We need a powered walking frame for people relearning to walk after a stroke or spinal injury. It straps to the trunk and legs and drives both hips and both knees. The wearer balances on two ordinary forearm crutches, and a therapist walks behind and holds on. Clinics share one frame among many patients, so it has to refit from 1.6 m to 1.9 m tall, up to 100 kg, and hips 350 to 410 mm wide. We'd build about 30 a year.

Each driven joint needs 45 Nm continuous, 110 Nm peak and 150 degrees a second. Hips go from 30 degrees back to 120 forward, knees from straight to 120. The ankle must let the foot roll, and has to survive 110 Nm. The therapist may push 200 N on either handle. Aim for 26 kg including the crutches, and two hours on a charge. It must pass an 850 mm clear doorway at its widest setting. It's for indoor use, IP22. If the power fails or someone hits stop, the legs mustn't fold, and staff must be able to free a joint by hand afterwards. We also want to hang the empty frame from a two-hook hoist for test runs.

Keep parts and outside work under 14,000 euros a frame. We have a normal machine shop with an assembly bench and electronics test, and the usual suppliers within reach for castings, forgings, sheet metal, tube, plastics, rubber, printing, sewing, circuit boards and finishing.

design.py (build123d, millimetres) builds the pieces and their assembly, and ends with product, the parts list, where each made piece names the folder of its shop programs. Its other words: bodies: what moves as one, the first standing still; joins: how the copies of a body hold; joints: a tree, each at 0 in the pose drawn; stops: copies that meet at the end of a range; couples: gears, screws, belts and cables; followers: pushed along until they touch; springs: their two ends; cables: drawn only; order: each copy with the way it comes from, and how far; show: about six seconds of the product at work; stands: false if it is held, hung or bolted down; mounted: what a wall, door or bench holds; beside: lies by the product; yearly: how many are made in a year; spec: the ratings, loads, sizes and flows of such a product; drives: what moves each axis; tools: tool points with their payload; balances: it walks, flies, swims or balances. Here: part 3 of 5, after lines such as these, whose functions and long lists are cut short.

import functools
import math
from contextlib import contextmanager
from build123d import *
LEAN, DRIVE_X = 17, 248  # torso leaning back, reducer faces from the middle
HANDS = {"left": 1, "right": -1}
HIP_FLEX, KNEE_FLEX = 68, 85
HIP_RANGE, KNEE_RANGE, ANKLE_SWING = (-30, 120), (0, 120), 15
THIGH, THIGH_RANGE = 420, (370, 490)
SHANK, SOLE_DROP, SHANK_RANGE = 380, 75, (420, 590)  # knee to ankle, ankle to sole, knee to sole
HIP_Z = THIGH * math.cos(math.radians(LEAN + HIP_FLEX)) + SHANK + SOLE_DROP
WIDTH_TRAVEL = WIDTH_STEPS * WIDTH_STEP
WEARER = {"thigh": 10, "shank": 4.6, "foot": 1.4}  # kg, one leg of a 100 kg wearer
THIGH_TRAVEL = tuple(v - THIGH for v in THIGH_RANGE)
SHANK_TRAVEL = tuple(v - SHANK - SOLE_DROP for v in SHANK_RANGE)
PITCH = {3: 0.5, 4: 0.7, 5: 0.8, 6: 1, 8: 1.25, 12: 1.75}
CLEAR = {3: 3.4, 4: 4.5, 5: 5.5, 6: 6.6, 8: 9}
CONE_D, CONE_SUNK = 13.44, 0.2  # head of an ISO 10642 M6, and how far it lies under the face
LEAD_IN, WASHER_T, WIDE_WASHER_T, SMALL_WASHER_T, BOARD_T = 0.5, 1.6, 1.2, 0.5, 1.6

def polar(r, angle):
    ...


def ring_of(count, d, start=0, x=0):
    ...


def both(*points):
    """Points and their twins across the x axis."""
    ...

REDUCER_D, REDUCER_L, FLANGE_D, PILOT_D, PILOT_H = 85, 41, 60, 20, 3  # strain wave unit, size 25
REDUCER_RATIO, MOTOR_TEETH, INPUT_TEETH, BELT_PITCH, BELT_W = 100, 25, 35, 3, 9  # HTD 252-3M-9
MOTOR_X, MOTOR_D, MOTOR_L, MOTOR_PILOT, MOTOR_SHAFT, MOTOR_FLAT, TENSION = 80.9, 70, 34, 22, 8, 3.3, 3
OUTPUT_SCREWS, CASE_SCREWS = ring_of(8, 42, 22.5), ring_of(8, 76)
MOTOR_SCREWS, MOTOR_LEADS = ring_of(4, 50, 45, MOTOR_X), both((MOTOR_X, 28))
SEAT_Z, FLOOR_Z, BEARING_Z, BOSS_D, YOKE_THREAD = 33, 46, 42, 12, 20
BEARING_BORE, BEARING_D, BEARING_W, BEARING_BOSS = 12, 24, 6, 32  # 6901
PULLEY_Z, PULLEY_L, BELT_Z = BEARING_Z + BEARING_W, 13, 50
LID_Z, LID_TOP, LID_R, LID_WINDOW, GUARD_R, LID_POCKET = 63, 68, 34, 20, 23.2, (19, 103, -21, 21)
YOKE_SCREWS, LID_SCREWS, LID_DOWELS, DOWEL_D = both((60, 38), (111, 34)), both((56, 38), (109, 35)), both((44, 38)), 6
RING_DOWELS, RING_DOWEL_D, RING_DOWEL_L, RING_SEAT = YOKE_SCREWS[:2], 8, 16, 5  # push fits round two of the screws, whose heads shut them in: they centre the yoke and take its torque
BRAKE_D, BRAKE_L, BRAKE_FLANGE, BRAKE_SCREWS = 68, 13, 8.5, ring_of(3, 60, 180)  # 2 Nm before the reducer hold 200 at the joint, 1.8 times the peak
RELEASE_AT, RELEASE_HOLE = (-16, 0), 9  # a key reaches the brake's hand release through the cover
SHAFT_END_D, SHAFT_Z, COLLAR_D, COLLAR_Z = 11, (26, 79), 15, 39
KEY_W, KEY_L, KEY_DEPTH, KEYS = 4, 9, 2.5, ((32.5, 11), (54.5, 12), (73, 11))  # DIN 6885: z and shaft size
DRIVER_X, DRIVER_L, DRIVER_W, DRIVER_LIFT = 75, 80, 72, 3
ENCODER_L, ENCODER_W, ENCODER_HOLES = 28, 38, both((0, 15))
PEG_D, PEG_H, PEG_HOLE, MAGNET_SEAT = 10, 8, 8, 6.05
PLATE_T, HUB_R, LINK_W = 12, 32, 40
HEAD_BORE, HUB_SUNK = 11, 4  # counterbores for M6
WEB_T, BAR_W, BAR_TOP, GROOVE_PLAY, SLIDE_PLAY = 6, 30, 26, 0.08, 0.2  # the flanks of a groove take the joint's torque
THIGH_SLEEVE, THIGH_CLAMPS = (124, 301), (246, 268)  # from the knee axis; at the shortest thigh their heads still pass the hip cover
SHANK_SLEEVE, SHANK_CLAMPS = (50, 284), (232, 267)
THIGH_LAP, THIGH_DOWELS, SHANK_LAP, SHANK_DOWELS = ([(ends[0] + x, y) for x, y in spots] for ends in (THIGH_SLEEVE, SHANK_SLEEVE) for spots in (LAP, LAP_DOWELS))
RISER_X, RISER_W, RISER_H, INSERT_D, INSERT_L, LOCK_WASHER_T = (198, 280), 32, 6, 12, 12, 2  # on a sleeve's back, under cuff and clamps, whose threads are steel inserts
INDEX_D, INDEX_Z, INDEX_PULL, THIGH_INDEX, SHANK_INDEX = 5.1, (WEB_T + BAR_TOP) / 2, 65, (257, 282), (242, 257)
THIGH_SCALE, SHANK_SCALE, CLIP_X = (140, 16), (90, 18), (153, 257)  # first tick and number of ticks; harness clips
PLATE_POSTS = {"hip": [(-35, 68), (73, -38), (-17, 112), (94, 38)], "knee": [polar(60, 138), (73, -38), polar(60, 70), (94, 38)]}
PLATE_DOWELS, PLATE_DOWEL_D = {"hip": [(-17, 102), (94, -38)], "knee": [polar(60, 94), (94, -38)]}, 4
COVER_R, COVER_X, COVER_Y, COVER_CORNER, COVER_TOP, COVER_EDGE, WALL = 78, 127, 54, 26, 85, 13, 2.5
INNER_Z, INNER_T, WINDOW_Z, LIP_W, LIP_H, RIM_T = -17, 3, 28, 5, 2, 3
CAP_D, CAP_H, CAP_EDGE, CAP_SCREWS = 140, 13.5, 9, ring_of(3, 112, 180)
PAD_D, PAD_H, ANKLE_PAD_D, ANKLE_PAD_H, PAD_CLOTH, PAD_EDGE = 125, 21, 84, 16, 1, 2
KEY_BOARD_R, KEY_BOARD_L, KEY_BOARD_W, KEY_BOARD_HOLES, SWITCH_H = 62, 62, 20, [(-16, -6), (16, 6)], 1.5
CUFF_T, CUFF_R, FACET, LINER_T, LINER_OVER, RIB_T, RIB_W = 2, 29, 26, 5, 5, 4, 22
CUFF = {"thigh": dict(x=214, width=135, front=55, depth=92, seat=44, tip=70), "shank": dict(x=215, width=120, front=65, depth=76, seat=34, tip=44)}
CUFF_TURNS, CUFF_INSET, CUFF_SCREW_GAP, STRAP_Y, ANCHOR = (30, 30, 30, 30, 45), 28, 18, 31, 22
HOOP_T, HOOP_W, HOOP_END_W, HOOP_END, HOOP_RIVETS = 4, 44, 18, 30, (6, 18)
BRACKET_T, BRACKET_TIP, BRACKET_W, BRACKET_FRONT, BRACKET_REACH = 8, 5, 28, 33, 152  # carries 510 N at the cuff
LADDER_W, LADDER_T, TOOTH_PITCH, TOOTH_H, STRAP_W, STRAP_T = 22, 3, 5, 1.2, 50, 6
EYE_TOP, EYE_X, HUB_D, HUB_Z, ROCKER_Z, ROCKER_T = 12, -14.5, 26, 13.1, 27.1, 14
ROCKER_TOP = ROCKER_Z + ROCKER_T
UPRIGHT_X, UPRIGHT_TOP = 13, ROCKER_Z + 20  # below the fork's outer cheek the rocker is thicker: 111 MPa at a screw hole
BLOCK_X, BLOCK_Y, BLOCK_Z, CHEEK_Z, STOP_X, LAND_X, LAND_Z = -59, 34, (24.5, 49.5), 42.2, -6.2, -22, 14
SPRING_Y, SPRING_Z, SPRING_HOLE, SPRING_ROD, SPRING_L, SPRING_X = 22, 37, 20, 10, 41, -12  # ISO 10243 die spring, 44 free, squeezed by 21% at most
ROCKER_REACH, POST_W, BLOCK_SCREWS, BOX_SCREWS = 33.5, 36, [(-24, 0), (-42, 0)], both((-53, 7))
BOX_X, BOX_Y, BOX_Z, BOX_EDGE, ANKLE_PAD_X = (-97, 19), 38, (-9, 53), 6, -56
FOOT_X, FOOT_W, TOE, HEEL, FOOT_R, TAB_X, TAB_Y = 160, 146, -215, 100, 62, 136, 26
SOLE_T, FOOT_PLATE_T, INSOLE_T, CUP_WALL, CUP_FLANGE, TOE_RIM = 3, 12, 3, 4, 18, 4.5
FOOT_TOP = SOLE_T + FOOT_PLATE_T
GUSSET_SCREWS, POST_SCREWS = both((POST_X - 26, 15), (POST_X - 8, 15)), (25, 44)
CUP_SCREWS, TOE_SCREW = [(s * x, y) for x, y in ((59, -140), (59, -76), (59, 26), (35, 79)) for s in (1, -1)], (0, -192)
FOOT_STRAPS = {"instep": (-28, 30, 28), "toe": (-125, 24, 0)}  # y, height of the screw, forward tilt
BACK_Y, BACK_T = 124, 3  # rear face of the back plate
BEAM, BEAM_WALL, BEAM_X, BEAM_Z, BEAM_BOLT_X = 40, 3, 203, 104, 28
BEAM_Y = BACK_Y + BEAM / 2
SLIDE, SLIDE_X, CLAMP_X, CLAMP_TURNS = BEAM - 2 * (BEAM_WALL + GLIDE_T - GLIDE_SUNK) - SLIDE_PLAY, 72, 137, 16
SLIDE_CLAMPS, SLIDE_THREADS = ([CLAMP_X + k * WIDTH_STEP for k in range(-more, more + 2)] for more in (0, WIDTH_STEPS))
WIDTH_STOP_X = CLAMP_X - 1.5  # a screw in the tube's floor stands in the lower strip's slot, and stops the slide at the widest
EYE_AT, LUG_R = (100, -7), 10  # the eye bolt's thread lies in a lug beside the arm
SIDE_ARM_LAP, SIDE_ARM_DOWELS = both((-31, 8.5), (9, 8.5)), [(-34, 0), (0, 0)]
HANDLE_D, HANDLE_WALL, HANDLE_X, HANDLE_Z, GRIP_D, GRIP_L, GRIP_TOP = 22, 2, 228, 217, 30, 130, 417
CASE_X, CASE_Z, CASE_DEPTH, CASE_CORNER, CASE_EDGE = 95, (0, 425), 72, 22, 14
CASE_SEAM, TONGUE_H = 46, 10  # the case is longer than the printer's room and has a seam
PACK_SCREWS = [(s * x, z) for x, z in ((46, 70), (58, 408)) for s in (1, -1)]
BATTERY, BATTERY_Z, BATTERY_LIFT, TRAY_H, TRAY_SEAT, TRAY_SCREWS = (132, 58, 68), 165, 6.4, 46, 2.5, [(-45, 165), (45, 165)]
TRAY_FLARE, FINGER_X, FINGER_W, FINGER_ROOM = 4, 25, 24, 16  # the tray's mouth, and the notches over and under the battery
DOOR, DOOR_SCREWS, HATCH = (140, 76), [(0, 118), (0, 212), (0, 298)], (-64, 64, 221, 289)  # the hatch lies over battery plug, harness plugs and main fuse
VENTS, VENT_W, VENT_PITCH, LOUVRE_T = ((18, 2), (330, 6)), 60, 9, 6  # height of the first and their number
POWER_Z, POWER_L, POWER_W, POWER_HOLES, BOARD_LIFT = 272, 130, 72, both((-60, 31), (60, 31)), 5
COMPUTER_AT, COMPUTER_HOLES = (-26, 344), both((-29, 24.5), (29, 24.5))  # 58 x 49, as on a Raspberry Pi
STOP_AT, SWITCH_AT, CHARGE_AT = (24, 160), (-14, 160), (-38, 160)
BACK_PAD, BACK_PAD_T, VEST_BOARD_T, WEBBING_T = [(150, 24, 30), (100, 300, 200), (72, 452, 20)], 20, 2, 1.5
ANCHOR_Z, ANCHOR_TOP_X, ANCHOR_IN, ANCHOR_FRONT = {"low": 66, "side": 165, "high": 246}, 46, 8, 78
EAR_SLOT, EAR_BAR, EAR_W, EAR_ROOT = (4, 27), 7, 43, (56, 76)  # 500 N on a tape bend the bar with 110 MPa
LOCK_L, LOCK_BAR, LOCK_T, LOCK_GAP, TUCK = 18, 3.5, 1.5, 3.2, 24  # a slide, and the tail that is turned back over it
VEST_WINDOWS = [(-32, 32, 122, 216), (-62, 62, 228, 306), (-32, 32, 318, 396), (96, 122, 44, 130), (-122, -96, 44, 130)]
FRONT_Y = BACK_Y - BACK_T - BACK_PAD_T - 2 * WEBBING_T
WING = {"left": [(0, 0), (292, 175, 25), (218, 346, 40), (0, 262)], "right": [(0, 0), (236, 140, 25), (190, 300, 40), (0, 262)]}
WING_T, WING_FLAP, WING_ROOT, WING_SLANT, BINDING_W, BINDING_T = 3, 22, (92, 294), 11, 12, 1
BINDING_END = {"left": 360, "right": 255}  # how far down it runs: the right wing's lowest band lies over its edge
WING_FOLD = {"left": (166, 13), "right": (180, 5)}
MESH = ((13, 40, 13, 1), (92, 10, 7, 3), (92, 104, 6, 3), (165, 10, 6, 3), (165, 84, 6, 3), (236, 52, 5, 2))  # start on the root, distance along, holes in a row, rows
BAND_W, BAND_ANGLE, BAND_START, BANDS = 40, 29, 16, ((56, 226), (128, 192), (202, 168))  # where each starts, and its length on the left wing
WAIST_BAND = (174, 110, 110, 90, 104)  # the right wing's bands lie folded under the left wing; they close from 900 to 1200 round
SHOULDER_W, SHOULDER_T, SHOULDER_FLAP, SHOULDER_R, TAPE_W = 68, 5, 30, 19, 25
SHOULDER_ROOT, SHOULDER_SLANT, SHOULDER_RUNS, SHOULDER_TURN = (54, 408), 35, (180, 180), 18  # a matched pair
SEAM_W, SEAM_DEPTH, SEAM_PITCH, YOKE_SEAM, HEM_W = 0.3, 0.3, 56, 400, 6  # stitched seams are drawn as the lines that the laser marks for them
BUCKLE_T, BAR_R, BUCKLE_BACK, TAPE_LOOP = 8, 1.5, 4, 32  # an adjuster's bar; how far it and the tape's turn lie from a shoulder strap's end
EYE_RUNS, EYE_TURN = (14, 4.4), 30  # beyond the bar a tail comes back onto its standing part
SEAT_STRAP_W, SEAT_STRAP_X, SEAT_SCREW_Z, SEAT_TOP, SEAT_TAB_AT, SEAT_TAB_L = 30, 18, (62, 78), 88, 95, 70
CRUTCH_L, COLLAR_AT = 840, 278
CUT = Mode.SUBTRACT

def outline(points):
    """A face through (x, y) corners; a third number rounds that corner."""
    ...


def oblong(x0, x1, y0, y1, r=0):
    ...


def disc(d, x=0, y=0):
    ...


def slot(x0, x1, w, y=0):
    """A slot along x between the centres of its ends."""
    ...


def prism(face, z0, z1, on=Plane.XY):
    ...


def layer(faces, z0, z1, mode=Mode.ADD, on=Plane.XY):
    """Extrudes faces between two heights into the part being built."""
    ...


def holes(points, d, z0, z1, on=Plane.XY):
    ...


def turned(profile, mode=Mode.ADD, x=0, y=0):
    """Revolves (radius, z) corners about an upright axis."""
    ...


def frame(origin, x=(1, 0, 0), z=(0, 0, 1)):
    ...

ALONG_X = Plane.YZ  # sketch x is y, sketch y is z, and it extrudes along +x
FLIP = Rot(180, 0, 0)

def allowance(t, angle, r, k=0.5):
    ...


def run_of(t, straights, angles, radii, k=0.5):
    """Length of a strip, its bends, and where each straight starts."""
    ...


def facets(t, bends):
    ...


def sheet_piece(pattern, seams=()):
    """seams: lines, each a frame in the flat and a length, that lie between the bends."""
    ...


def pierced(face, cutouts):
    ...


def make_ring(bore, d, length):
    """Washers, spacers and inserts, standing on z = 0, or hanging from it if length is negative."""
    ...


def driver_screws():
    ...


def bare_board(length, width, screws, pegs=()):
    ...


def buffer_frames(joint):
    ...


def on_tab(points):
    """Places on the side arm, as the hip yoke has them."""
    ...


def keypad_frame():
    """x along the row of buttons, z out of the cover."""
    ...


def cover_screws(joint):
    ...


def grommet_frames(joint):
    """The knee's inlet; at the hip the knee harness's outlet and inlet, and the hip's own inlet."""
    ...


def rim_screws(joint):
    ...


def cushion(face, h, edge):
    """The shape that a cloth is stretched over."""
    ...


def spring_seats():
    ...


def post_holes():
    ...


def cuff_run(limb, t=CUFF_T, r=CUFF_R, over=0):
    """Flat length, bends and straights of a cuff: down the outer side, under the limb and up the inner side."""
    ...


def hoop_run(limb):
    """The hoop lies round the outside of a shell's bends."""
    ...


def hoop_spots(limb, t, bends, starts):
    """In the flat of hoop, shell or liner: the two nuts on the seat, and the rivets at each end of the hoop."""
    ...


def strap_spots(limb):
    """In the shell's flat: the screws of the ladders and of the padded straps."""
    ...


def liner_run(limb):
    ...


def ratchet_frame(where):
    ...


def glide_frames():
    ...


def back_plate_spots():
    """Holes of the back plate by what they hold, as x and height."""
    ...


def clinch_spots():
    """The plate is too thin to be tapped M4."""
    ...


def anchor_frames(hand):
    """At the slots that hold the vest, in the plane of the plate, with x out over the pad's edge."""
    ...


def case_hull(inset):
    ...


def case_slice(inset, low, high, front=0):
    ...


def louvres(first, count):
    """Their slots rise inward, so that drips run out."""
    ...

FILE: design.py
def make_backpack_case():
    lid = Plane(origin=(0, CASE_Z[1], 0), x_dir=(-1, 0, 0), z_dir=(0, 1, 0))
    (half, low), _, *upper = PACK_SCREWS
    ribs = [oblong(-half, half, low - 1.5, low + 1.5)] + [oblong(x - 2, x + 2, z, CASE_Z[1]) for x, z in upper]
    posts = [prism(face, 0, CASE_DEPTH) & case_hull(0) for face in (Sketch() + ribs + [disc(15, *p) for p in PACK_SCREWS]).faces()]
    with BuildPart() as case:
        add(case_slice(0, CASE_SEAM, CASE_Z[1]))
        add(case_hull(WALL), mode=CUT)
        add(posts)
        holes(PACK_SCREWS, 9, 5, CASE_DEPTH)
        holes(PACK_SCREWS, CLEAR[4], 0, 5)
        layer(oblong(-DOOR[0] / 2 - 6, DOOR[0] / 2 + 6, DOOR_SCREWS[0][1] - 10, DOOR_SCREWS[-1][1] + 10, 8), CASE_DEPTH - 2 * WALL, CASE_DEPTH - 1)
        layer([disc(10, *p) for p in DOOR_SCREWS], CASE_DEPTH - 11, CASE_DEPTH - 1)
        layer(door_outline(0.4), CASE_DEPTH - WALL, CASE_DEPTH, CUT)
        layer([oblong(-DOOR[0] / 2, DOOR[0] / 2, BATTERY_Z - DOOR[1] / 2, BATTERY_Z + DOOR[1] / 2, 4), oblong(*HATCH, 4)], CASE_DEPTH - 12, CASE_DEPTH, CUT)
        reach = BATTERY[2] / 2 + FINGER_ROOM
        layer([oblong(x - FINGER_W / 2, x + FINGER_W / 2, BATTERY_Z - reach, BATTERY_Z + reach, 8) for x in (FINGER_X, -FINGER_X)], CASE_DEPTH - 12, CASE_DEPTH, CUT)
        holes(DOOR_SCREWS, 5, CASE_DEPTH - WALL - 7.5, CASE_DEPTH)
        layer([oblong(BEAM_Z - BEAM / 2 - 0.5, BEAM_Z + BEAM / 2 + 0.5, -1, BEAM + 0.5), Pos(HANDLE_Z, 0) * Rot(0, 0, 90) * slot(-20, HANDLE_D / 2, HANDLE_D + 1)], -CASE_X - 1, CASE_X + 1, CUT, ALONG_X)
        for (x, y), d in ((STOP_AT, 22.3), (CHARGE_AT, 8.2), (SWITCH_AT, 12.2)):
            holes([(x, y - BACK_Y)], d, -4, 1, lid)
        louvres(*VENTS[1])
    return case.part


def door_outline(grow=0):
    return oblong(-DOOR[0] / 2 - 3 - grow, DOOR[0] / 2 + 3 + grow, DOOR_SCREWS[0][1] - 7 - grow, DOOR_SCREWS[-1][1] + 7 + grow, 6 + grow)


def make_battery_door():
    """Two ribs press the battery onto its pad; a rim fits each opening."""
    with BuildPart() as door:
        layer(door_outline(), CASE_DEPTH - WALL, CASE_DEPTH)
        layer([oblong(-50, 50, BATTERY_Z + s * 20 - 1.5, BATTERY_Z + s * 20 + 1.5) for s in (1, -1)], BATTERY_LIFT + BATTERY[1], CASE_DEPTH - 1)
        x0, x1, z0, z1 = HATCH
        for opening in ((x0, x1, z0, z1), (-DOOR[0] / 2, DOOR[0] / 2, BATTERY_Z - DOOR[1] / 2, BATTERY_Z + DOOR[1] / 2)):
            rim = [oblong(*(v + s * inset for v, s in zip(opening, (1, -1, 1, -1))), 4) for inset in (0.6, 2.6)]
            layer(pierced(rim[0], rim[1:]), CASE_DEPTH - 7, CASE_DEPTH - 1)
        layer([oblong(x - 1, x + 1, z0 + 2, z1 - 2) for x in (-17, 17)], CASE_DEPTH - 7, CASE_DEPTH - 1)
        holes(DOOR_SCREWS, CLEAR[4], 0, CASE_DEPTH)
    return door.part


def battery_outline(grow=0):
    return oblong(-BATTERY[0] / 2 - grow, BATTERY[0] / 2 + grow, BATTERY_Z - BATTERY[2] / 2 - grow, BATTERY_Z + BATTERY[2] / 2 + grow, 6 + grow)


def make_battery_tray():
    """Its mouth flares as wide as the door's opening, and leads the battery in."""
    throat = TRAY_H - 2 * TRAY_FLARE
    with BuildPart() as tray:
        for grow, floor, mode in ((2.5, 0, Mode.ADD), (0.5, 5, CUT)):
            layer(battery_outline(grow), floor, throat, mode)
            loft([Pos(0, 0, throat) * battery_outline(grow), Pos(0, 0, TRAY_H) * battery_outline(grow + TRAY_FLARE)], ruled=True, mode=mode)
        holes(TRAY_SCREWS, 10, TRAY_SEAT, 5)
        layer(oblong(-30, 30, BATTERY_Z - 22, BATTERY_Z + 22, 8), 0, 5, CUT)
        layer(oblong(-40, 40, BATTERY_Z - 50, BATTERY_Z + 50), 24, TRAY_H, CUT)
        holes(TRAY_SCREWS, CLEAR[4], 0, 5)
    return tray.part


def battery_pad_flat():
    return battery_outline(), 2, []


def make_battery_pad():
    return sheet_piece(battery_pad_flat())


def make_battery():
    with BuildPart() as battery:
        layer(battery_outline(), BATTERY_LIFT, BATTERY_LIFT + BATTERY[1])
    return battery.part


def make_power_board():
    return bare_board(POWER_L, POWER_W, POWER_HOLES)


def make_computer():
    with BuildPart() as computer:
        layer(oblong(-32.5, 52.5, -28, 28, 3), 0, BOARD_T)
        layer([oblong(-10, 6, -8, 8), oblong(-24, 26, 22, 27)], BOARD_T, 8)
        layer([oblong(36, 53, y - 7, y + 7) for y in (-18, 0, 18)], BOARD_T, 15)
        holes(COMPUTER_HOLES, 2.7, 0, BOARD_T)
    return computer.part


def make_contactor():
    with BuildPart() as contactor:
        layer(oblong(-14, 14, -30, 30, 3), 0, 3)
        layer(oblong(-15, 15, -17, 17, 2), 0, 32)
        layer([oblong(x - 3, x + 3, y - 0.4, y + 0.4) for x in (-7, 7) for y in (-9, 9)], 32, 42)
        holes([(0, 24), (0, -24)], CLEAR[4], 0, 3)
    return contactor.part


def make_brake_resistor():
    with BuildPart() as resistor:
        layer(oblong(-25, 25, -14.5, 14.5), 0, 2.5)
        layer(oblong(-7.5, 7.5, 0, 16, 3), -25, 25, on=ALONG_X)
        layer(disc(2, 0, 8), -33, 33, on=ALONG_X)
        holes([(s * 20, s * 10.7) for s in (1, -1)], CLEAR[3], 0, 2.5)
    return resistor.part


def make_stop_button():
    with BuildPart() as button:
        turned([(0, 26), (17, 26, 6), (17, 16), (9, 14), (9, 8), (14, 8), (14, 0), (11, 0), (11, -30), (0, -30)])
    return button.part


def make_stop_nut():
    return make_ring(22, 29, 5)


def make_main_switch():
    with BuildPart() as switch:
        turned([(0, 20), (2.5, 20, 2), (1.8, 9), (6, 9), (6, -WALL), (0, -WALL)])
        layer(oblong(-8, 8, -14, 14, 1), -WALL - 18, -WALL)
        layer([oblong(-3, 3, y - 0.4, y + 0.4) for y in (-8, 8)], -WALL - 27, -WALL - 18)
    return switch.part


def make_panel_nut(d, af, high):
    with BuildPart() as nut:
        layer(outline(ring_of(6, af / math.cos(math.pi / 6))), 0, high)
        holes([(0, 0)], d, 0, high)
    return nut.part


def make_charge_socket():
    with BuildPart() as socket:
        turned([(2.8, 2), (5, 2), (5, 0), (4, 0), (4, -8), (3.25, -8), (3.25, -13), (0, -13), (0, -7), (2.8, -7)])
    return socket.part


def make_socket_cap():
    with BuildPart() as cap:
        turned([(0, 5), (6.5, 5, 1.5), (6.5, 2), (2.95, 2), (2.95, -3), (0, -3)])
    return cap.part


# ================================================================ vest
def back_pad_outline(inset=0):
    face = outline(BACK_PAD + [(-x, z, r) for x, z, r in BACK_PAD[::-1]])
    return Face(face.outer_wire().offset_2d(-inset)) if inset else face


def back_pad_flat():
    return back_pad_outline(PAD_CLOTH), BACK_PAD_T - 2 * PAD_CLOTH - VEST_BOARD_T, []


def vest_holes():
    """Over the frame's screw heads and nuts."""
    at = back_plate_spots()
    washers = [Pos(hand * SEAT_STRAP_X, 0) * Rot(0, 0, 90) * slot(*SEAT_SCREW_Z, 17) for hand in HANDS.values()]
    return washers + [disc(12, -x, z) for x, z in at["posts"] + at["bolts"] + clinch_spots()]


def back_lining_flat():
    return pierced(back_pad_outline(), vest_holes()), PAD_CLOTH, []


def vest_board_flat():
    """Stiffens the back pad from inside."""
    return pierced(back_pad_outline(PAD_CLOTH), vest_holes() + [oblong(*sides, 10) for sides in VEST_WINDOWS]), VEST_BOARD_T, []


def make_vest_board():
    return sheet_piece(vest_board_flat())


def back_pad_form():
    return cushion(back_pad_outline(PAD_CLOTH), BACK_PAD_T - 2 * PAD_CLOTH, PAD_EDGE)


def make_back_lining():
    return sheet_piece(back_lining_flat())


def make_back_pad_cloth():
    with BuildPart() as cloth:
        add(cushion(back_pad_outline(), BACK_PAD_T - PAD_CLOTH, PAD_EDGE + PAD_CLOTH))
        add(back_pad_form(), mode=CUT)
        layer(oblong(-CASE_X, CASE_X, YOKE_SEAM, YOKE_SEAM + SEAM_W), BACK_PAD_T - PAD_CLOTH - SEAM_DEPTH, BACK_PAD_T, CUT)
    return cloth.part


def make_back_pad():
    return sheet_piece(back_pad_flat())


def wing_start(side):
    """Where the panel begins in its flat, after the sewn flap and the fold."""
    return WING_FLAP + allowance(WING_T, *WING_FOLD[side])


def band_frame(side, start):
    hand = -HANDS[side]
    return Pos(wing_start(side), hand * start) * Rot(0, 0, hand * BAND_ANGLE)


def wing_outline(side):
    points = [(0, 0), *[(wing_start(side) + p[0], *p[1:]) for p in WING[side]], (0, WING[side][-1][1])]
    return outline([(p[0], -HANDS[side] * p[1], *p[2:]) for p in points])


def wing_flat(side):
    """Front panel of the vest, with mesh windows beside its bands."""
    mesh = [band_frame(side, start) * disc(4.5, x + 7 * i + 3.5 * (j % 2), 6 * j - 3 * (rows - 1)) for start, x, count, rows in MESH for i in range(count) for j in range(rows)]
    return pierced(wing_outline(side), mesh), WING_T, [((WING_FLAP + wing_start(side)) / 2, 0, *WING_FOLD[side], 0.5)]


def make_left_wing():
    return sheet_piece(wing_flat("left"))


def make_right_wing():
    return sheet_piece(wing_flat("right"))


def binding_flat(side):
    """The hem round a wing's free edges."""
    face = wing_outline(side)
    return ((face - Face(face.outer_wire().offset_2d(-BINDING_W))) & oblong(wing_start(side) + 6, 500, -BINDING_END[side], BINDING_END[side])).faces().sort_by(SortBy.AREA)[-1], BINDING_T, []


def make_left_binding():
    return sheet_piece(binding_flat("left"))


def make_right_binding():
    return sheet_piece(binding_flat("right"))


def tape_flat(length, w):
    return oblong(0, length, -w / 2, w / 2, 1), WEBBING_T, []


def webbing(w, straights, angles, radii, cutouts=()):
    length, bends, _ = run_of(WEBBING_T, straights, angles, radii)
    return pierced(oblong(0, length, -w / 2, w / 2, 1), list(cutouts)), WEBBING_T, bends


def fold_frame(pattern, k):
    """On the axis of a tape's fold, with x into the fold: an adjuster's bar lies there."""
    _, t, bends = pattern
    x, _, angle, r, _ = bends[k]
    return facets(t, bends)[k] * Pos(x - allowance(t, angle, r) / 2, 0, t + r if angle > 0 else -r)


def vest_band_flat(k):
    return tape_flat(BANDS[k][1] - BAND_START, BAND_W)


def vest_band_seams(k):
    return [(Pos(BANDS[k][1] - BAND_START - x, 0), BAND_W - 4) for x in (30, 34, 30 + SEAM_PITCH / 2)]


def make_vest_band(k):
    return sheet_piece(vest_band_flat(k), vest_band_seams(k))


def waist_band_flat():
    """Its first run is sewn to the right wing, and its third fold goes round the bar of the buckle's tongue."""
    return webbing(BAND_W, [*WAIST_BAND[:3], *EYE_RUNS, *WAIST_BAND[3:]], [180, -180, 180, EYE_TURN, -EYE_TURN, -180], [BAR_R] * 6)


def make_waist_band():
    return sheet_piece(waist_band_flat())


def tape_loop_flat():
    return tape_flat(BAND_W + 8, TAPE_W)


def make_tape_loop():
    return sheet_piece(tape_loop_flat())


def tail_keeper_flat():
    """An arch that a band's loose end is rolled into."""
    return webbing(16, [7, 3, 12, 3, 7], [80, -80, -80, 80], [1.5, 5, 5, 1.5])


def make_tail_keeper():
    return sheet_piece(tail_keeper_flat())


def round_ear(anchor, pattern, k):
    """Where a tape lies whose fold k goes round the bar of an ear."""
    return anchor * Pos(0, 0, -BACK_T / 2) * Rot(0, 0, 180) * fold_frame(pattern, k).inverse()


def anchor_tape_flat():
    """From its tail: through the slide, behind the ear and through its slot, back through the slide at the pad's edge, and onto the pad's face."""
    straights = [TUCK, BACK_PAD_T + BAR_R, ANCHOR_IN + LOCK_GAP - WEBBING_T, ANCHOR_IN, BACK_PAD_T - 2 * BAR_R, ANCHOR_FRONT]
    return webbing(TAPE_W, straights, [-180, 90, 180, -90, -90], [BAR_R] * 5)


def make_three_bar_slide():
    """About the turn of a tape's tail. Its middle bar is cranked; both layers are drawn straight between the bars"""
    half, near, far = TAPE_W / 2 + 0.5, BAR_R, BAR_R + LOCK_GAP
    with BuildPart() as slide:
        layer(oblong(-LOCK_L, 0, -half - 2, half + 2, 1.5), near - LOCK_T, far + LOCK_T)
        layer(oblong(-LOCK_L, 0, -half, half), near - LOCK_T, far + LOCK_T, CUT)
        layer([oblong(x, x + LOCK_BAR, -half, half) for x in (-LOCK_L, -LOCK_BAR)], near - LOCK_T, near)
        layer(oblong(-(LOCK_L + LOCK_BAR) / 2, (LOCK_BAR - LOCK_L) / 2, -half, half), far, far + LOCK_T)
    return slide.part


def make_anchor_tape():
    return sheet_piece(anchor_tape_flat())


def adjuster(w):
    """The frame of a buckle's tongue, about the bar that its webbing turns on."""
    layer(oblong(-10, 9, -w / 2 - 3, w / 2 + 3, 2), -BUCKLE_T / 2, BUCKLE_T / 2)
    layer(oblong(-11, 4, -w / 2 - 0.5, w / 2 + 0.5), -BUCKLE_T, BUCKLE_T, CUT)
    layer(slot(-7, 0, 2 * BAR_R), -w / 2 - 1, w / 2 + 1, on=Plane.XZ)


def socket_body(w, x):
    """From its mouth at x: notches for finger and thumb, and a slot for its webbing."""
    half, length = w / 2 + 3, 0.7 * w + 18
    layer(oblong(x, x + length, -half, half, 3), -BUCKLE_T / 2, BUCKLE_T / 2)
    layer([disc(0.5 * w, x + 0.35 * w + 4, s * (half + 0.08 * w)) for s in (1, -1)] + [oblong(x + length - 6, x + length - 3, -w / 2, w / 2)], -BUCKLE_T, BUCKLE_T, CUT)


def make_buckle_tongue(w):
    with BuildPart() as tongue:
        adjuster(w)
        layer([oblong(8, 9 + 0.6 * w, y - 2, y + 2, 1) for y in (3 - w / 2, 0, w / 2 - 3)], -2.3, 2.3)
    return tongue.part


def make_buckle_socket(w):
    """Its slotted end lies at the origin, and its mouth looks along -x."""
    with BuildPart() as socket:
        socket_body(w, -0.7 * w - 18)
        layer(oblong(-0.7 * w - 19, -10, -w / 2, w / 2), -2.5, 2.5, CUT)
    return socket.part


def make_buckle(w):
    """Side-release buckle for webbing of width w, closed."""
    with BuildPart() as buckle:
        adjuster(w)
        layer(oblong(8, 11, -w / 2, w / 2), -2.3, 2.3)
        socket_body(w, 9.6)
    return buckle.part


def shoulder_line(side):
    """Frames along a shoulder strap's flat: after the fold, after its curve, and at its end."""
    start = Pos(SHOULDER_FLAP + allowance(SHOULDER_T, 180, SHOULDER_R), 0)
    knee = start * Pos(SHOULDER_RUNS[0], 0) * Rot(0, 0, HANDS[side] * SHOULDER_TURN)
    return start, knee, knee * Pos(SHOULDER_RUNS[1], 0)


def ribbon(side, w, x0, tip, shorter=0):
    start, knee, end = shoulder_line(side)
    mitre = knee * Rot(0, 0, -knee.orientation.Z / 2)
    edge = lambda s: [(x0, s * w / 2), (*tuple((mitre * Pos(0, s * w / 2 / math.cos(math.radians(knee.orientation.Z / 2)))).position)[:2], 300), (*tuple((end * Pos(-shorter, s * w / 2)).position)[:2], tip)]
    return outline(edge(-1) + edge(1)[::-1])


def shoulder_seams(side, w):
    start, knee, _ = shoulder_line(side)
    return [(run * Pos(first + SEAM_PITCH * k, 0), w - 3) for run, first, count in ((start, 24, 3), (knee, 50, 2)) for k in range(count)]


def shoulder_flat(side):
    return ribbon(side, SHOULDER_W, 0, 24), SHOULDER_T, [((SHOULDER_FLAP + shoulder_line(side)[0].position.X) / 2, 0, -180, SHOULDER_R, 0.5)]


def shoulder_tape_flat(side):
    return ribbon(side, TAPE_W, shoulder_line(side)[0].position.X + 2, 1, 30), WEBBING_T, []


def make_left_shoulder_strap():
    return sheet_piece(shoulder_flat("left"), shoulder_seams("left", SHOULDER_W))


def make_right_shoulder_strap():
    return sheet_piece(shoulder_flat("right"), shoulder_seams("right", SHOULDER_W))


def make_left_shoulder_tape():
    return sheet_piece(shoulder_tape_flat("left"), shoulder_seams("left", TAPE_W))


def make_right_shoulder_tape():
    return sheet_piece(shoulder_tape_flat("right"), shoulder_seams("right", TAPE_W))


def chest_tape_flat():
    return webbing(TAPE_W, [70, 30], [50], [40])


def make_chest_tape():
    return sheet_piece(chest_tape_flat())


def shoulder_frames(side):
    """Over the back plate, with z forward: a shoulder strap's flap, and its run after the fold."""
    hand, (x, z) = HANDS[side], SHOULDER_ROOT
    flap = Pos(hand * x, z, BACK_Y - BACK_T - FRONT_Y + SHOULDER_T) * Rot(0, 0, 90 + hand * SHOULDER_SLANT) * Pos(-SHOULDER_FLAP, 0) * FLIP
    return flap, flap * facets(SHOULDER_T, shoulder_flat(side)[2])[1]


def side_tape_line(side):
    """A side tape's frame at its slot, its length to the turn beyond the shoulder strap's end, and the skew of that turn."""
    anchor, end = anchor_frames(HANDS[side])["side"], shoulder_frames(side)[1] * shoulder_line(side)[2]
    run, down = (end * Pos(TAPE_LOOP, HANDS[side] * 3.5)).position - anchor.position, Plane(end).x_dir
    heading, strap = (math.degrees(math.atan2(v.Y, v.X)) for v in (run, down))
    return Pos(anchor.position) * Rot(0, 0, heading), math.hypot(run.X, run.Y), (strap - heading) / 2


def side_tape_flat(side):
    """One length of webbing: from its loop on the ear forward behind the shoulder strap, round its end, through the buckle, and a tail to let out."""
    (_, reach, skew), turn, r, first = side_tape_line(side), 65, 10, 40
    c, s = polar(1, turn)
    between = (BACK_PAD_T + WEBBING_T + SHOULDER_T + 2 * SHOULDER_R - (2 * r + WEBBING_T) * (1 - c)) / s
    out = reach - first - between * c - (2 * r + WEBBING_T) * s
    loop = (SHOULDER_T + BUCKLE_T / 2 - BAR_R) / 2
    straights = [TUCK, LOCK_L + 1, EYE_RUNS[1], EAR_BAR + 3, first, between, out, TAPE_LOOP + BUCKLE_BACK, 62, 50]
    flat, t, bends = webbing(TAPE_W, straights, [-180, -EYE_TURN, EYE_TURN, 180, -turn, turn, -180, 180, 110], [*[BAR_R] * 4, r, r, loop, BAR_R, 14])
    bends[6] = (bends[6][0], -skew, *bends[6][2:])
    return flat, t, bends


def make_left_side_tape():
    return sheet_piece(side_tape_flat("left"))


def make_right_side_tape():
    return sheet_piece(side_tape_flat("right"))


def seat_strap_flat():
    """From the back plate, along the seat, down over its edge and through its buckle. Worn, it comes up between the legs to a wing's tab."""
    return webbing(SEAT_STRAP_W, [126, 186, 330, *EYE_RUNS, 60], [90 - LEAN, -90, -180, -EYE_TURN, EYE_TURN], [25, 22, *[BAR_R] * 3], [disc(CLEAR[5], SEAT_TOP - z) for z in SEAT_SCREW_Z])


def make_seat_strap():
    return sheet_piece(seat_strap_flat())


def seat_tab_flat():
    return tape_flat(SEAT_TAB_L, SEAT_STRAP_W)


def make_seat_tab():
    return sheet_piece(seat_tab_flat())


# ================================================================ crutch, standing on z = 0 with its handle along +x
def make_crutch_tip():
    with BuildPart() as tip:
        turned([(0, 0), (24, 0, 3), (24, 12), (19, 16), (15, 56), (9.5, 56), (9.5, 14), (0, 14)])
        for k in range(8):
            layer(outline([(14, 11), (23, 11), (15, 48), (14, 48)]), -1.5, 1.5, on=Plane.XZ.rotated((0, 0, 45 * k)))
    return tip.part


def make_crutch_tube():
    with BuildPart() as tube:
        collar = [(r, COLLAR_AT + z) for r, z in ((9.5, -10), (12, -10), (14, -6), (14, 16), (11, 16))]
        turned([(8.3, 14), (9.5, 14), *collar, (11, CRUTCH_L + 40), (9.8, CRUTCH_L + 40), (9.8, COLLAR_AT + 2), (8.3, COLLAR_AT + 2)])
        holes([(0, 340 + 25 * k) for k in range(6)], 6, 9, 12, ALONG_X)
    return tube.part


def make_crutch_head():
    """Moulded handle, slanted stem with a groove in each side, and forearm cuff with a bead round its edge and a rib up its back."""
    stem, grip = Pos(0, 0, CRUTCH_L + 70) * Rot(0, -12, 0), CRUTCH_L + 60
    wall, bead = (prism((slot(28, 50, w) - slot(28, 50, 72) - oblong(82, 99, -50, 50)).faces()[0], 170, 290) for w in (78, 82))
    side = prism(outline([(-20, 170), (4, 170), (22, 208, 20), (84, 212, 34), (84, 286, 34), (-20, 290)]), -60, 60, Plane.XZ)
    field = prism(outline([(-21, 212), (78, 218, 28), (78, 280, 28), (-21, 284)]), -60, 60, Plane.XZ)
    with BuildPart() as head:
        layer(disc(29), CRUTCH_L - 10, CRUTCH_L + 74)
        layer(oblong(-13, 13, grip - 16, grip + 16, 11), 0, 105, on=ALONG_X)
        loft([ALONG_X.offset(x) * oblong(-w, w, grip - h, grip + h, w - 2) for x, w, h in ((1, 12, 34), (16, 12.4, 20), (34, 12.8, 15.8))])
        layer(oblong(-14, 12, -13, 13, 8), -4, 210, on=Plane(stem))
        layer(oblong(-18, -9, -6, 6, 4), 20, 289, on=Plane(stem))
        add([stem * (wall & side), stem * ((bead & side) - field)])
        for s in (1, -1):
            layer(Rot(0, 0, 90) * slot(28, 165, 6, 1), s * 9.5, s * 14, CUT, Plane(stem * Plane.XZ.location))
        holes([(60, 250)], 24, -60, 60, Plane(stem * Plane.XZ.location))
        holes([(0, 0)], 22, CRUTCH_L - 10, CRUTCH_L + 40)
    return head.part


# ================================================================ where each copy lies, and the order of assembly
# Screws are of class 10.9 and go in with medium threadlocker, except the pairs that set lengths, width and cuffs, and those that touch ABS.
# Those clamp by friction. Each M8 pair, at 25 Nm on wedge-lock washers, holds 4.5 kN; its index pin holds the length without it.
places, bodies, joins, steps = {}, {}, [], [[]]
UP, DOWN = (0, 0, 1), (0, 0, -1)
torso = Pos(0, 0, HIP_Z) * Rot(-LEAN, 0, 0)
pack = torso * frame((0, BACK_Y, 0), (-1, 0, 0), (0, 1, 0))


def right_of(at, twin="y"):
    """The place of a left piece's twin on the right; the piece is symmetric across its own x, y or z."""
    plane = Plane(at)
    origin, x, z = (Vector(-v.X, v.Y, v.Z) for v in (plane.origin, plane.x_dir, plane.z_dir))
    return frame(origin, -x if twin == "x" else x, -z if twin == "z" else z)


class Side:
    """Records copies as the left side has them; on the right they are mirrored."""

    def __init__(self, name):
        self.name, self.hand = name, HANDS.get(name, 1)

    def body(self, link):
        return link if link == "pelvis" else f"{self.name} {link}"

    def point(self, at, *p):
        v = (at * Pos(*p)).position
        return [round(self.hand * v.X, 3), round(v.Y, 3), round(v.Z, 3)]

    def way(self, at, way):
        return [round(b - a, 5) for a, b in zip(*([self.hand * v.X, v.Y, v.Z] for v in (at.position, (at * Pos(*way)).position)))]

    def copy(self, piece, link, at, twin="y", thick=0):
        places.setdefault(piece, []).append(at if self.hand > 0 else right_of(at * Pos(0, 0, thick), twin))
        name = f"{piece}-{len(places[piece])}"
        bodies.setdefault(self.body(link), []).append(name)
        return name

    def step(self, names, at, way=UP, travel=60):
        steps[-1].append({"put": names, "from": self.way(at, way), "travel": travel} if steps[-1] else {"put": names})

    def put(self, piece, link, at, way=UP, travel=60, join=None, **twin):
        name = self.copy(piece, link, at, **twin)
        self.step([name], at, way, travel)
        if join:
            joins.append([name, *join])
        return name

    def many(self, piece, link, at, points, z=0, down=False, travel=60, join=None):
        """Like copies at points of a frame, put in from above it, or with down from below."""
        spots = [at * Pos(*p, z) * (FLIP if down else Location()) for p in points]
        names = [self.copy(piece, link, spot) for spot in spots]
        self.step(names, spots[0], UP, travel)
        joins.extend([name, *join] for name in names if join)
        return names

    @contextmanager
    def group(self, title, at, way=UP, travel=150):
        """What is put inside is built aside first, and then fitted as one."""
        steps.append([])
        yield
        title = f"{self.name} {title}"
        inside = steps.pop()
        steps[-1].append({"group": title, "steps": inside})
        first = not any("put" in step for step in steps[-1])
        steps[-1].append({"put": ["@" + title]} if first else {"put": ["@" + title], "from": self.way(at, way), "travel": travel})


def leg_frames():
    hip = torso * frame((DRIVE_X, 0, 0), (0, 1, 0), (1, 0, 0))
    thigh = hip * Rot(0, 0, -90 - HIP_FLEX)
    knee = thigh * Pos(THIGH, 0, 0) * Rot(0, 0, 180)
    shank_frame = knee * Rot(0, 0, KNEE_FLEX - 180)
    return hip, thigh, knee, shank_frame, shank_frame * Pos(SHANK, 0, 0)


joints, couples, followers, drives, springs, stops, cables, tools = [], [], [], [], [], [], [], []


def joint(side, name, kind, on, moves, at, axis, **more):
    joints.append({"name": side.body(name), "type": kind, "on": side.body(on), "moves": side.body(moves), "at": side.point(at, 0, 0, 0), "axis": axis, **more})


def input_bearing(side, kind, link, shaft_link, at):
    rings = [side.copy(f"{kind} outer ring", link, at), side.copy(f"{kind} inner ring", shaft_link, at)]
    side.step(rings, at)
    return rings

def fit_drive(side, name, link, out_link, at, arm_at):
    """Housing, reducer, motor, belt stage, lid, brake, driver and output arm of one joint."""
    fast, rotor_link, motor = f"{name} input", f"{name} rotor", at * Pos(MOTOR_X, 0, 0)
    keys = [at * frame((d / 2 - KEY_DEPTH, 0, z), (0, 0, 1), (1, 0, 0)) for z, d in KEYS]
    housing = side.put("Drive housing", link, at)
    outer, inner = input_bearing(side, "Flanged bearing", link, fast, at * Pos(0, 0, BEARING_Z))
    joins.append([outer, housing, "press"])
    with side.group(f"{name} reducer", at, DOWN, 100):
        unit = [side.copy("Reducer case", link, at), side.copy("Reducer output", out_link, arm_at), side.copy("Wave generator", fast, at)]
        side.step(unit, at)
        with side.group(f"{name} shaft", at, UP, 60):
            shaft = side.put("Input shaft", fast, at)
            side.put("Key", fast, keys[0])
        side.many("Shaft washer", fast, at, [(0, 0)], SHAFT_Z[0], True)
        side.many("Cap screw M3x6", fast, at, [(0, 0)], SHAFT_Z[0] - 1, True)
        side.put("O-ring", link, at * Pos(0, 0, REDUCER_L - 0.5))
    joins.append([shaft, inner, "press"])
    side.many("Cap screw M4x12", link, at, CASE_SCREWS, FLOOR_Z)
    pair = [side.copy("Motor stator", link, motor), side.copy("Motor rotor", rotor_link, motor)]
    side.step(pair, at, DOWN, 90)
    side.many("Button screw M4x10", link, at, MOTOR_SCREWS, FLOOR_Z)
    side.put("Key", fast, keys[1], travel=14)
    wheel = side.put("Input pulley", fast, at)
    with side.group(f"{name} motor pulley", at, UP, 60):
        pinion = side.put("Motor pulley", rotor_link, motor)
        side.put("Set screw M3x4", rotor_link, motor * frame((MOTOR_FLAT + 4, 0, LID_Z + 1), (0, 0, 1), (1, 0, 0)))
        belt = side.copy("Belt", link, at)  # its wide end drops over the flanges; it comes down with this pulley, and is tensioned in the motor's slots
        steps[-1].append({"put": [belt], "path": [[v * far for v in side.way(at, way)] for way, far in (((1, 0, 0), MOTOR_X), (UP, 30))]})
    side.put("Belt guard", link, at, join=(housing, "glue"))
    side.many("Dowel 6x12", link, at, LID_DOWELS, LID_Z - 7, join=(housing, "press"))
    joins.append([shaft, input_bearing(side, "Bearing", link, fast, at * Pos(0, 0, PULLEY_Z + PULLEY_L))[1], "press"])
    lid = side.put("Drive lid", link, at)
    side.many("Button screw M4x12", link, at, LID_SCREWS, LID_TOP)
    side.put("Wave washer", link, at * Pos(0, 0, PULLEY_Z + PULLEY_L + BEARING_W))
    side.put("Key", fast, keys[2])
    side.step([side.copy("Brake body", link, at * Pos(0, 0, LID_TOP)), side.copy("Brake disc", fast, at * Pos(0, 0, LID_TOP))], at)
    side.many("Cap screw M3x12", link, at, BRAKE_SCREWS, LID_TOP + BRAKE_FLANGE)
    side.many("Thermal pad", link, at, both((MOTOR_X, 15)), LID_TOP, join=(lid, "glue"))  # it clings by its own tack
    side.many("Spacer 3x3", link, at, driver_screws(), LID_TOP)
    side.put("Driver board", link, at * Pos(DRIVER_X, 0, LID_TOP + DRIVER_LIFT))
    side.many("Button screw M3x8", link, at, driver_screws(), LID_TOP + DRIVER_LIFT + BOARD_T)
    arm = side.put(f"{name.capitalize()} arm", out_link, arm_at, DOWN)
    side.many("Cap screw M6x16", out_link, arm_at, OUTPUT_SCREWS, HUB_SUNK - PLATE_T, True)
    peg = side.put("Magnet peg", out_link, arm_at, DOWN, join=(arm, "glue"))
    side.put("Encoder magnet", out_link, arm_at * Pos(0, 0, -PLATE_T - PEG_H), DOWN, join=(peg, "glue"))

    flexion, now, limits = ([-1, 0, 0], HIP_FLEX, HIP_RANGE) if name == "hip" else ([1, 0, 0], KNEE_FLEX, KNEE_RANGE)
    joint(side, name + " flexion", "hinge", link, out_link, at, flexion, range=[v - now for v in limits])
    joint(side, fast, "hinge", link, fast, at * Pos(0, 0, PULLEY_Z), flexion)
    joint(side, rotor_link, "hinge", link, rotor_link, motor * Pos(0, 0, SEAT_Z), flexion)
    couples.append({"follows": side.body(fast), "drive": side.body(name + " flexion"), "ratio": -REDUCER_RATIO, "between": [unit[2], unit[1]], "unit": True})
    couples.append({"follows": side.body(rotor_link), "drive": side.body(fast), "between": [pinion, wheel], "belt": belt})
    drives.append({"joint": side.body(name + " flexion"), "by": pair, "rated": 45, "peak": 110, "speed": 150, "brake": True})  # 0.5 and 1.2 Nm x 140 x 0.67; 4400 rpm / 140 is 165 degrees a second at 21 V, and is held to 150
    return arm


def fit_yoke(side, name, link, at):
    side.many("Ring dowel", link, at, RING_DOWELS, RING_SEAT - LEAD_IN, True)
    with side.group(f"{name} yoke", at, DOWN, 60):
        plate = side.put(f"{name.capitalize()} yoke", link, at * Pos(0, 0, -PLATE_T / 2), twin="z")
        for seat in buffer_frames(name):
            side.put("Stop buffer", link, at * seat * Pos(0, 0, -PLATE_T), join=(plate, "glue"))
        side.many("Dowel 4x16", link, at, PLATE_DOWELS[name], INNER_Z - INNER_T + 16, True, join=(plate, "press"))
    side.many("Button screw M6x30", link, at, YOKE_SCREWS, -PLATE_T, True)
    return plate


def fit_covers(side, name, link, at):
    """Inner plate with the joint encoder, then cover, cap and pad."""
    face = INNER_Z - INNER_T
    side.many("Spacer 4x5", link, at, PLATE_POSTS[name], -PLATE_T, True)
    with side.group(f"{name} inner plate", at, DOWN, 60):
        side.put(f"{name.capitalize()} plate", link, at * Pos(0, 0, face), twin="z", thick=INNER_T)
        sensor = at * Pos(0, 0, face - 3 - BOARD_T) * Rot(0, 0, 90)
        side.many("Spacer 3x3", link, sensor, ENCODER_HOLES, BOARD_T + 3, True)
        side.put("Encoder board", link, sensor, DOWN)
        side.many("Button screw M3x8", link, sensor, ENCODER_HOLES, 0, True)
        with side.group(f"{name} rim", at, UP, 40):
            rim = side.put(f"{name.capitalize()} rim", link, at * Pos(0, 0, INNER_Z), twin="z", thick=RIM_T)
            side.many("Short insert M3", link, at, rim_screws(name), INNER_Z, True, join=(rim, "press"))
        side.many("Button screw M3x6", link, at, rim_screws(name), face, True)
    side.many("Button screw M4x16", link, at, PLATE_POSTS[name], face, True)
    with side.group(f"{name} cover", at, UP, 120):
        shell = side.put(f"{side.name.capitalize()} {name} cover", link, at)
        side.many("Insert M3", link, at, cover_screws(name), INNER_Z, True, join=(shell, "press"))
        for place, grommet in zip(grommet_frames(name), ("Wide grommet", "Grommet", "Grommet")):
            side.put(grommet, link, at * place, join=(shell, "snap"))
        side.put("Release plug", link, at * Pos(*RELEASE_AT, COVER_TOP), join=(shell, "snap"))
        if name == "knee":
            keys, posts = at * keypad_frame(), [(x, side.hand * y) for x, y in KEY_BOARD_HOLES]
            side.many("Insert M3", link, keys, posts, KEY_BOARD_R + BOARD_T, True, 20, (shell, "press"))
            side.put("Key board", link, keys * Pos(0, 0, KEY_BOARD_R), DOWN, 20)
            side.many("Button screw M3x6", link, keys, posts, KEY_BOARD_R, True, 20)
            side.put("Keypad", link, keys, join=(shell, "glue"))
    side.many("Button screw M3x8", link, at, cover_screws(name), face, True)
    inward = at * Pos(0, 0, face) * FLIP
    cap = side.put("Pad cap", link, inward)
    side.many("Button screw M3x6", link, inward, CAP_SCREWS, 3)
    fit_pad(side, "Joint pad", link, inward * Pos(0, 0, CAP_H), cap)


def fit_pad(side, piece, link, at, base):
    foam = side.put(piece, link, at, join=(base, "glue"))  # by self-adhesive hook-and-loop tape: it peels off the screws under it
    side.put(piece + " cloth", link, at, join=(foam, "glue"))


def screw_strap(side, link, at, wall):
    side.put("Sleeve nut M4", link, at * Pos(0, 0, -wall) * FLIP, travel=15)
    side.put("Button screw M4x8", link, at * Pos(0, 0, LADDER_T), travel=20)


def fit_padded_strap(side, lie, link, at, wall, lever):
    with side.group(f"{link} strap {len(places.get('Ratchet', []))}", at, UP, 40):
        side.put(f"Padded strap {lie}", link, at)
        seat = at * ratchet_frame(lie)
        side.step([side.copy("Ratchet", link, seat), side.copy(lever, link, seat)], seat)
        side.put("Rivet 4x7.5", link, seat * Pos(0, 0, 1.5), DOWN, 20)
    screw_strap(side, link, at, wall)


def fit_ladder(side, lie, link, at, wall):
    side.put(f"Ladder strap {lie}", link, at, travel=30)
    screw_strap(side, link, at, wall)


def fit_cuff(side, limb, at):
    """at: on the sleeve at the cuff's middle, with y toward the back of the limb."""
    size, title, under = CUFF[limb], limb.capitalize(), -RISER_H - BRACKET_T
    shell_at = at * frame((0, -size["front"], -CUFF_INSET), (0, 1, 0), DOWN)
    length, bends, starts = cuff_run(limb)
    shell_facets = [shell_at * place for place in facets(CUFF_T, bends)]
    (nuts, near, far), (outer, inner) = hoop_spots(limb, CUFF_T, bends, starts), strap_spots(limb)
    bracket_at = at * frame((0, size["depth"] - CUFF["thigh"]["depth"] - BRACKET_FRONT, under), (0, 1, 0), UP)
    side.put("Cuff bracket", limb, bracket_at, DOWN)
    side.many("Washer M5", limb, at, both((0, 10)), under, True)
    side.many("Hex screw M5x20", limb, at, both((0, 10)), under - 1, True)  # a spanner reaches them between link and cuff, with the limb in it
    with side.group(f"{limb} cuff", at, (0, -1, 0), 200):
        hoop = side.put("Cuff hoop" if limb == "shank" else "Thigh hoop", limb, shell_at * Pos(near[0][0] - HOOP_RIVETS[0], 0, -HOOP_T))
        side.many("Clinch nut M5", limb, shell_facets[3], nuts, travel=20, join=(hoop, "press"))
        shell = side.put(f"{title} cuff shell", limb, shell_at, (-1, 0, 0), 150)
        for place, points in ((shell_facets[0], near), (shell_facets[len(hoop_run(limb)[1])], far)):
            side.many("Rivet 4x6", limb, place, points, CUFF_T, travel=20)
        for p in outer:
            fit_ladder(side, limb, limb, shell_facets[0] * frame(p, (-1, 0, 0), DOWN), CUFF_T)
        lie = "shank" if limb == "shank" else "laid" if side.hand > 0 else "open"
        for p in inner:
            fit_padded_strap(side, lie, limb, shell_facets[-1] * frame(p, (1, 0, 0), DOWN), CUFF_T, "Bright lever" if limb == "shank" else "Black lever")
    side.many("Washer M5", limb, shell_facets[3], nuts, -HOOP_T - BRACKET_TIP, True, 30)
    side.many("Button screw M5x12", limb, shell_facets[3], nuts, -HOOP_T - BRACKET_TIP - 1, True, 30)
    tools.append({"on": shell, "at": side.point(at, 0, 0, -CUFF_INSET - 80), "payload_kg": WEARER[limb]})
    liner_at = shell_at * Pos(-LINER_OVER, 0, CUFF_T)
    length, bends, starts = liner_run(limb)
    liner = side.put(f"{title} liner", limb, liner_at, (0, 1, 0), 160, (shell, "glue"))  # by self-adhesive hook-and-loop tape
    ends = [bend[0] - allowance(LINER_T, *bend[2:]) / 2 for bend in bends] + [length]
    for place, x0, x1 in zip(facets(LINER_T, bends), starts, ends):
        count = max(int((x1 - x0) // (RIB_W + 4)), 1)
        side.many(f"{title} liner rib", limb, liner_at * place, [(x0 + (x1 - x0) * (k + 0.5) / count, 0) for k in range(count)], LINER_T, travel=20, join=(liner, "sew"))


def fit_sleeve(side, limb, at, plate, lap, dowels, clamps):
    side.many("Dowel 6x12", limb, at, dowels, WEB_T - LEAD_IN - 12, join=(plate, "press"))
    side.put(f"{limb.capitalize()} sleeve", limb, at)
    side.many("Countersunk screw M6x16", limb, at, lap, WEB_T - CONE_SUNK)
    side.many("Thread insert M8", limb, at, [(x, 0) for x in clamps], -RISER_H)


def fit_clamps(side, name, link, moves, at, spots, index, bar, way, travel):
    """A pin from behind the leg locks a sliding bar, and two screws clamp it. way: 1 if the frame's x points down the leg."""
    seat, pin = at * frame((index, way * LINK_W / 2, INDEX_Z), (1, 0, 0), (0, way, 0)), f"{link} pin"
    lock = side.put("Index pin", pin, seat)
    joint(side, pin, "slide", link, pin, seat, side.way(seat, UP), range=[0, INDEX_PULL], comes_out=True, holds_by=[lock, f"{link.capitalize()} sleeve-{len(places[link.capitalize() + ' sleeve'])}"])
    washers = side.many("Lock washer M8", link, at, [(x, 0) for x in spots], BAR_TOP)
    side.many("Cap screw M8x30", link, at, [(x, 0) for x in spots], BAR_TOP + LOCK_WASHER_T)
    joint(side, name, "slide", *moves, at * Pos(spots[0], 0, WEB_T), side.way(at, (way, 0, 0)), range=list(travel), after={side.body(pin): INDEX_PULL}, holds_by=[washers[-1], bar])


def fit_foot(side, ankle):
    """The foot with its straps, on the rocker."""
    foot = ankle * frame((SOLE_DROP, 0, FOOT_X - DRIVE_X), (0, 0, 1), (-1, 0, 0))
    top = foot * Pos(0, 0, FOOT_TOP)
    with side.group("foot", foot, (-1, 0, 0), 200):
        plate = side.put("Foot plate", "foot", foot * Pos(0, 0, SOLE_T), twin="z", thick=FOOT_PLATE_T)
        side.put("Foot bracket", "foot", foot)
        side.many("Countersunk screw M6x20", "foot", foot, GUSSET_SCREWS, SOLE_T + CONE_SUNK, True)
        side.put("Sole", "foot", foot, DOWN, join=(plate, "glue"), twin="z", thick=SOLE_T)
        side.put("Insole", "foot", top, join=(plate, "glue"), twin="x")
        side.put("Heel cup", "foot", top, twin="x")
        side.many("Button screw M4x8", "foot", top, CUP_SCREWS + [TOE_SCREW], INSOLE_T)
        for lie, (y, z, tilt) in FOOT_STRAPS.items():
            rise = (0, -math.sin(math.radians(tilt)), math.cos(math.radians(tilt)))
            fit_ladder(side, lie, "foot", top * frame((1 - FOOT_W / 2, y, z), rise, (-1, 0, 0)), CUP_WALL)
            fit_padded_strap(side, lie, "foot", top * frame((FOOT_W / 2 - 1, y, z), rise, (1, 0, 0)), CUP_WALL, "Bright lever" if side.hand < 0 else "Black lever")
    side.many("Button screw M8x30", "foot", ankle, post_holes(), UPRIGHT_TOP)
    tools.append({"on": plate, "at": side.point(top, 0, -50, 0), "payload_kg": WEARER["foot"]})


def fit_ankle(side, ankle):
    link, middle, plungers = "shank bar", (HUB_Z + ROCKER_TOP) / 2, {}
    bar = side.put("Shank bar", link, ankle)
    with side.group("spring block", ankle, UP, 60):
        block = side.put("Spring block", link, ankle)
        for name, (y, z) in zip(("rear plunger", "front plunger"), spring_seats()):
            bore = ankle * frame((0, y, z), (0, 1, 0), (-1, 0, 0))
            coil = side.put("Ankle spring", link, bore * Pos(0, 0, -SPRING_X), DOWN)
            plungers[name] = side.put("Spring plunger", name, bore, DOWN)
            washer = side.put("Washer M5 wide", name, bore * Pos(0, 0, -BLOCK_X))
            side.put("Button screw M5x10", name, bore * Pos(0, 0, WIDE_WASHER_T - BLOCK_X))
            springs.append({"copy": coil, "from": [side.body(link), side.point(bore, 0, 0, SPRING_L - SPRING_X)], "to": [side.body(name), side.point(bore, 0, 0, -SPRING_X)]})
            joint(side, name, "slide", link, name, bore * Pos(0, 0, -SPRING_X), side.way(bore, UP), range=[0, -STOP_X])
            stops.append({"joint": side.body(name), "at": 0, "between": [washer, block]})
    side.many("Cap screw M8x25", link, ankle, BLOCK_SCREWS, BLOCK_Z[1] - 8.5)
    with side.group("rocker", ankle, (1, 0, 0), 80):
        rocker = side.put("Ankle rocker", "foot", ankle)
        side.many("Ankle bush", "foot", ankle, [(0, 0)], HUB_Z, True, join=(rocker, "press"))
        side.many("Ankle bush", "foot", ankle, [(0, 0)], ROCKER_TOP, join=(rocker, "press"))
    followers.extend({"joint": side.body(name), "between": [plunger, rocker], "toward": -1} for name, plunger in plungers.items())
    side.put("Ankle pin", link, ankle, DOWN)
    box = side.put("Ankle box", link, ankle, (-1, 0, 0), 330)
    side.many("Button screw M4x12", link, ankle, BOX_SCREWS, BOX_Z[1])
    side.many("Washer M6 wide", link, ankle, [(0, 0)], BLOCK_Z[1])
    side.many("Cap screw M6x12", link, ankle, [(0, 0)], BLOCK_Z[1] + WASHER_T)
    fit_foot(side, ankle)
    fit_pad(side, "Ankle pad", link, ankle * Pos(ANKLE_PAD_X, 0, BOX_Z[0]) * FLIP, box)
    joint(side, "ankle", "hinge", link, "foot", ankle * Pos(0, 0, middle), [1, 0, 0], range=[-ANKLE_SWING, ANKLE_SWING], holds_by="load")  # the gait moves it, and the plungers bring it back
    stops.extend({"joint": side.body("ankle"), "at": s * ANKLE_SWING, "between": [rocker, block]} for s in (1, -1))
    return bar


def clip_frames(knee):
    return [knee * frame((x, 0, z), (0, 1, 0), DOWN) for x, z in zip(CLIP_X, (-PLATE_T, -RISER_H))]


def fit_width_screws(side, at, strip):
    """Both clamp screws come out before the slide is moved to another pair of its threads; the stop screw stays in."""
    floor, out, washers = at * frame((WIDTH_STOP_X, BEAM / 2, 0), (1, 0, 0), (0, 1, 0)), {}, []
    side.put("Washer M3", "pelvis", floor)
    stop = side.put("Button screw M3x6", "pelvis", floor * Pos(0, 0, SMALL_WASHER_T))
    for link, x in zip(("inner width screw", "outer width screw"), SLIDE_CLAMPS):
        seat = at * Pos(x, 0, BEAM / 2)
        washers.append(side.put("Washer M6", link, seat))
        side.put("Cap screw M6x16", link, seat * Pos(0, 0, WASHER_T))
        joint(side, link, "screw", "hip", link, seat, side.way(seat, UP), pitch=PITCH[6], range=[0, 360 * CLAMP_TURNS], comes_out=True)
        out[side.body(link)] = 360 * CLAMP_TURNS
    joint(side, "hip width", "slide", "pelvis", "hip", at * Pos(CLAMP_X, 0, 0), [side.hand, 0, 0], range=[-WIDTH_TRAVEL, WIDTH_TRAVEL], after=out, holds_by=[washers[0], "Pelvic beam-1"])
    stops.append({"joint": side.body("hip width"), "at": WIDTH_TRAVEL, "between": [strip, stop]})


def fit_leg(side):
    hip, thigh, knee, shank_frame, ankle = leg_frames()
    slide_at = torso * frame((0, BEAM_Y, BEAM_Z), (1, 0, 0), (0, 1, 0))
    with side.group("leg", hip, UP, 250):
        hip_arm = fit_drive(side, "hip", "hip", "thigh bar", hip, thigh)
        hip_yoke = fit_yoke(side, "hip", "hip", hip)
        side.many("Dowel 6x20", "hip", hip, on_tab(SIDE_ARM_DOWELS), -10, join=(hip_yoke, "press"))
        side.put("Side arm", "hip", hip * Pos(0, BEAM_Z, 0))
        side.many("Button screw M6x30", "hip", hip, on_tab(SIDE_ARM_LAP), -PLATE_T, True)
        strips = [side.put("Glide strip", "hip", slide_at * seat, travel=20) for seat in glide_frames()]
        fit_covers(side, "hip", "hip", hip)
        side.put("Eye bolt", "hip", hip * frame((EYE_AT[0], BEAM_Z + SLIDE / 2, EYE_AT[1]), (0, 0, 1), (0, 1, 0)))
        with side.group("knee and shank", knee, (-1, 0, 0), 200):
            knee_arm = fit_drive(side, "knee", "thigh", "shank", knee, shank_frame)
            fit_sleeve(side, "thigh", knee, fit_yoke(side, "knee", "thigh", knee), THIGH_LAP, THIGH_DOWELS, THIGH_CLAMPS)
            fit_sleeve(side, "shank", shank_frame, knee_arm, SHANK_LAP, SHANK_DOWELS, SHANK_CLAMPS)
            fit_covers(side, "knee", "thigh", knee)
            for place in clip_frames(knee):
                side.put("Harness clip", "thigh", place)
                side.put("Button screw M4x8", "thigh", place * Pos(0, 0, 1.5))
            fit_cuff(side, "thigh", thigh * Pos(THIGH - CUFF["thigh"]["x"], 0, 0))
            fit_cuff(side, "shank", shank_frame * Pos(CUFF["shank"]["x"], 0, 0))
            with side.group("ankle and foot", ankle, (1, 0, 0), 230):
                shank_bar = fit_ankle(side, ankle)
            fit_clamps(side, "shank length", "shank", ("shank", "shank bar"), shank_frame, SHANK_CLAMPS, SHANK_INDEX[1], shank_bar, 1, SHANK_TRAVEL)
        fit_clamps(side, "thigh length", "thigh", ("thigh bar", "thigh"), knee, THIGH_CLAMPS, THIGH_INDEX[0], hip_arm, -1, THIGH_TRAVEL)
    fit_width_screws(side, slide_at, strips[-1])


def case_top(x, y):
    return pack * frame((-x, CASE_Z[1], y - BACK_Y), (1, 0, 0), (0, 1, 0))
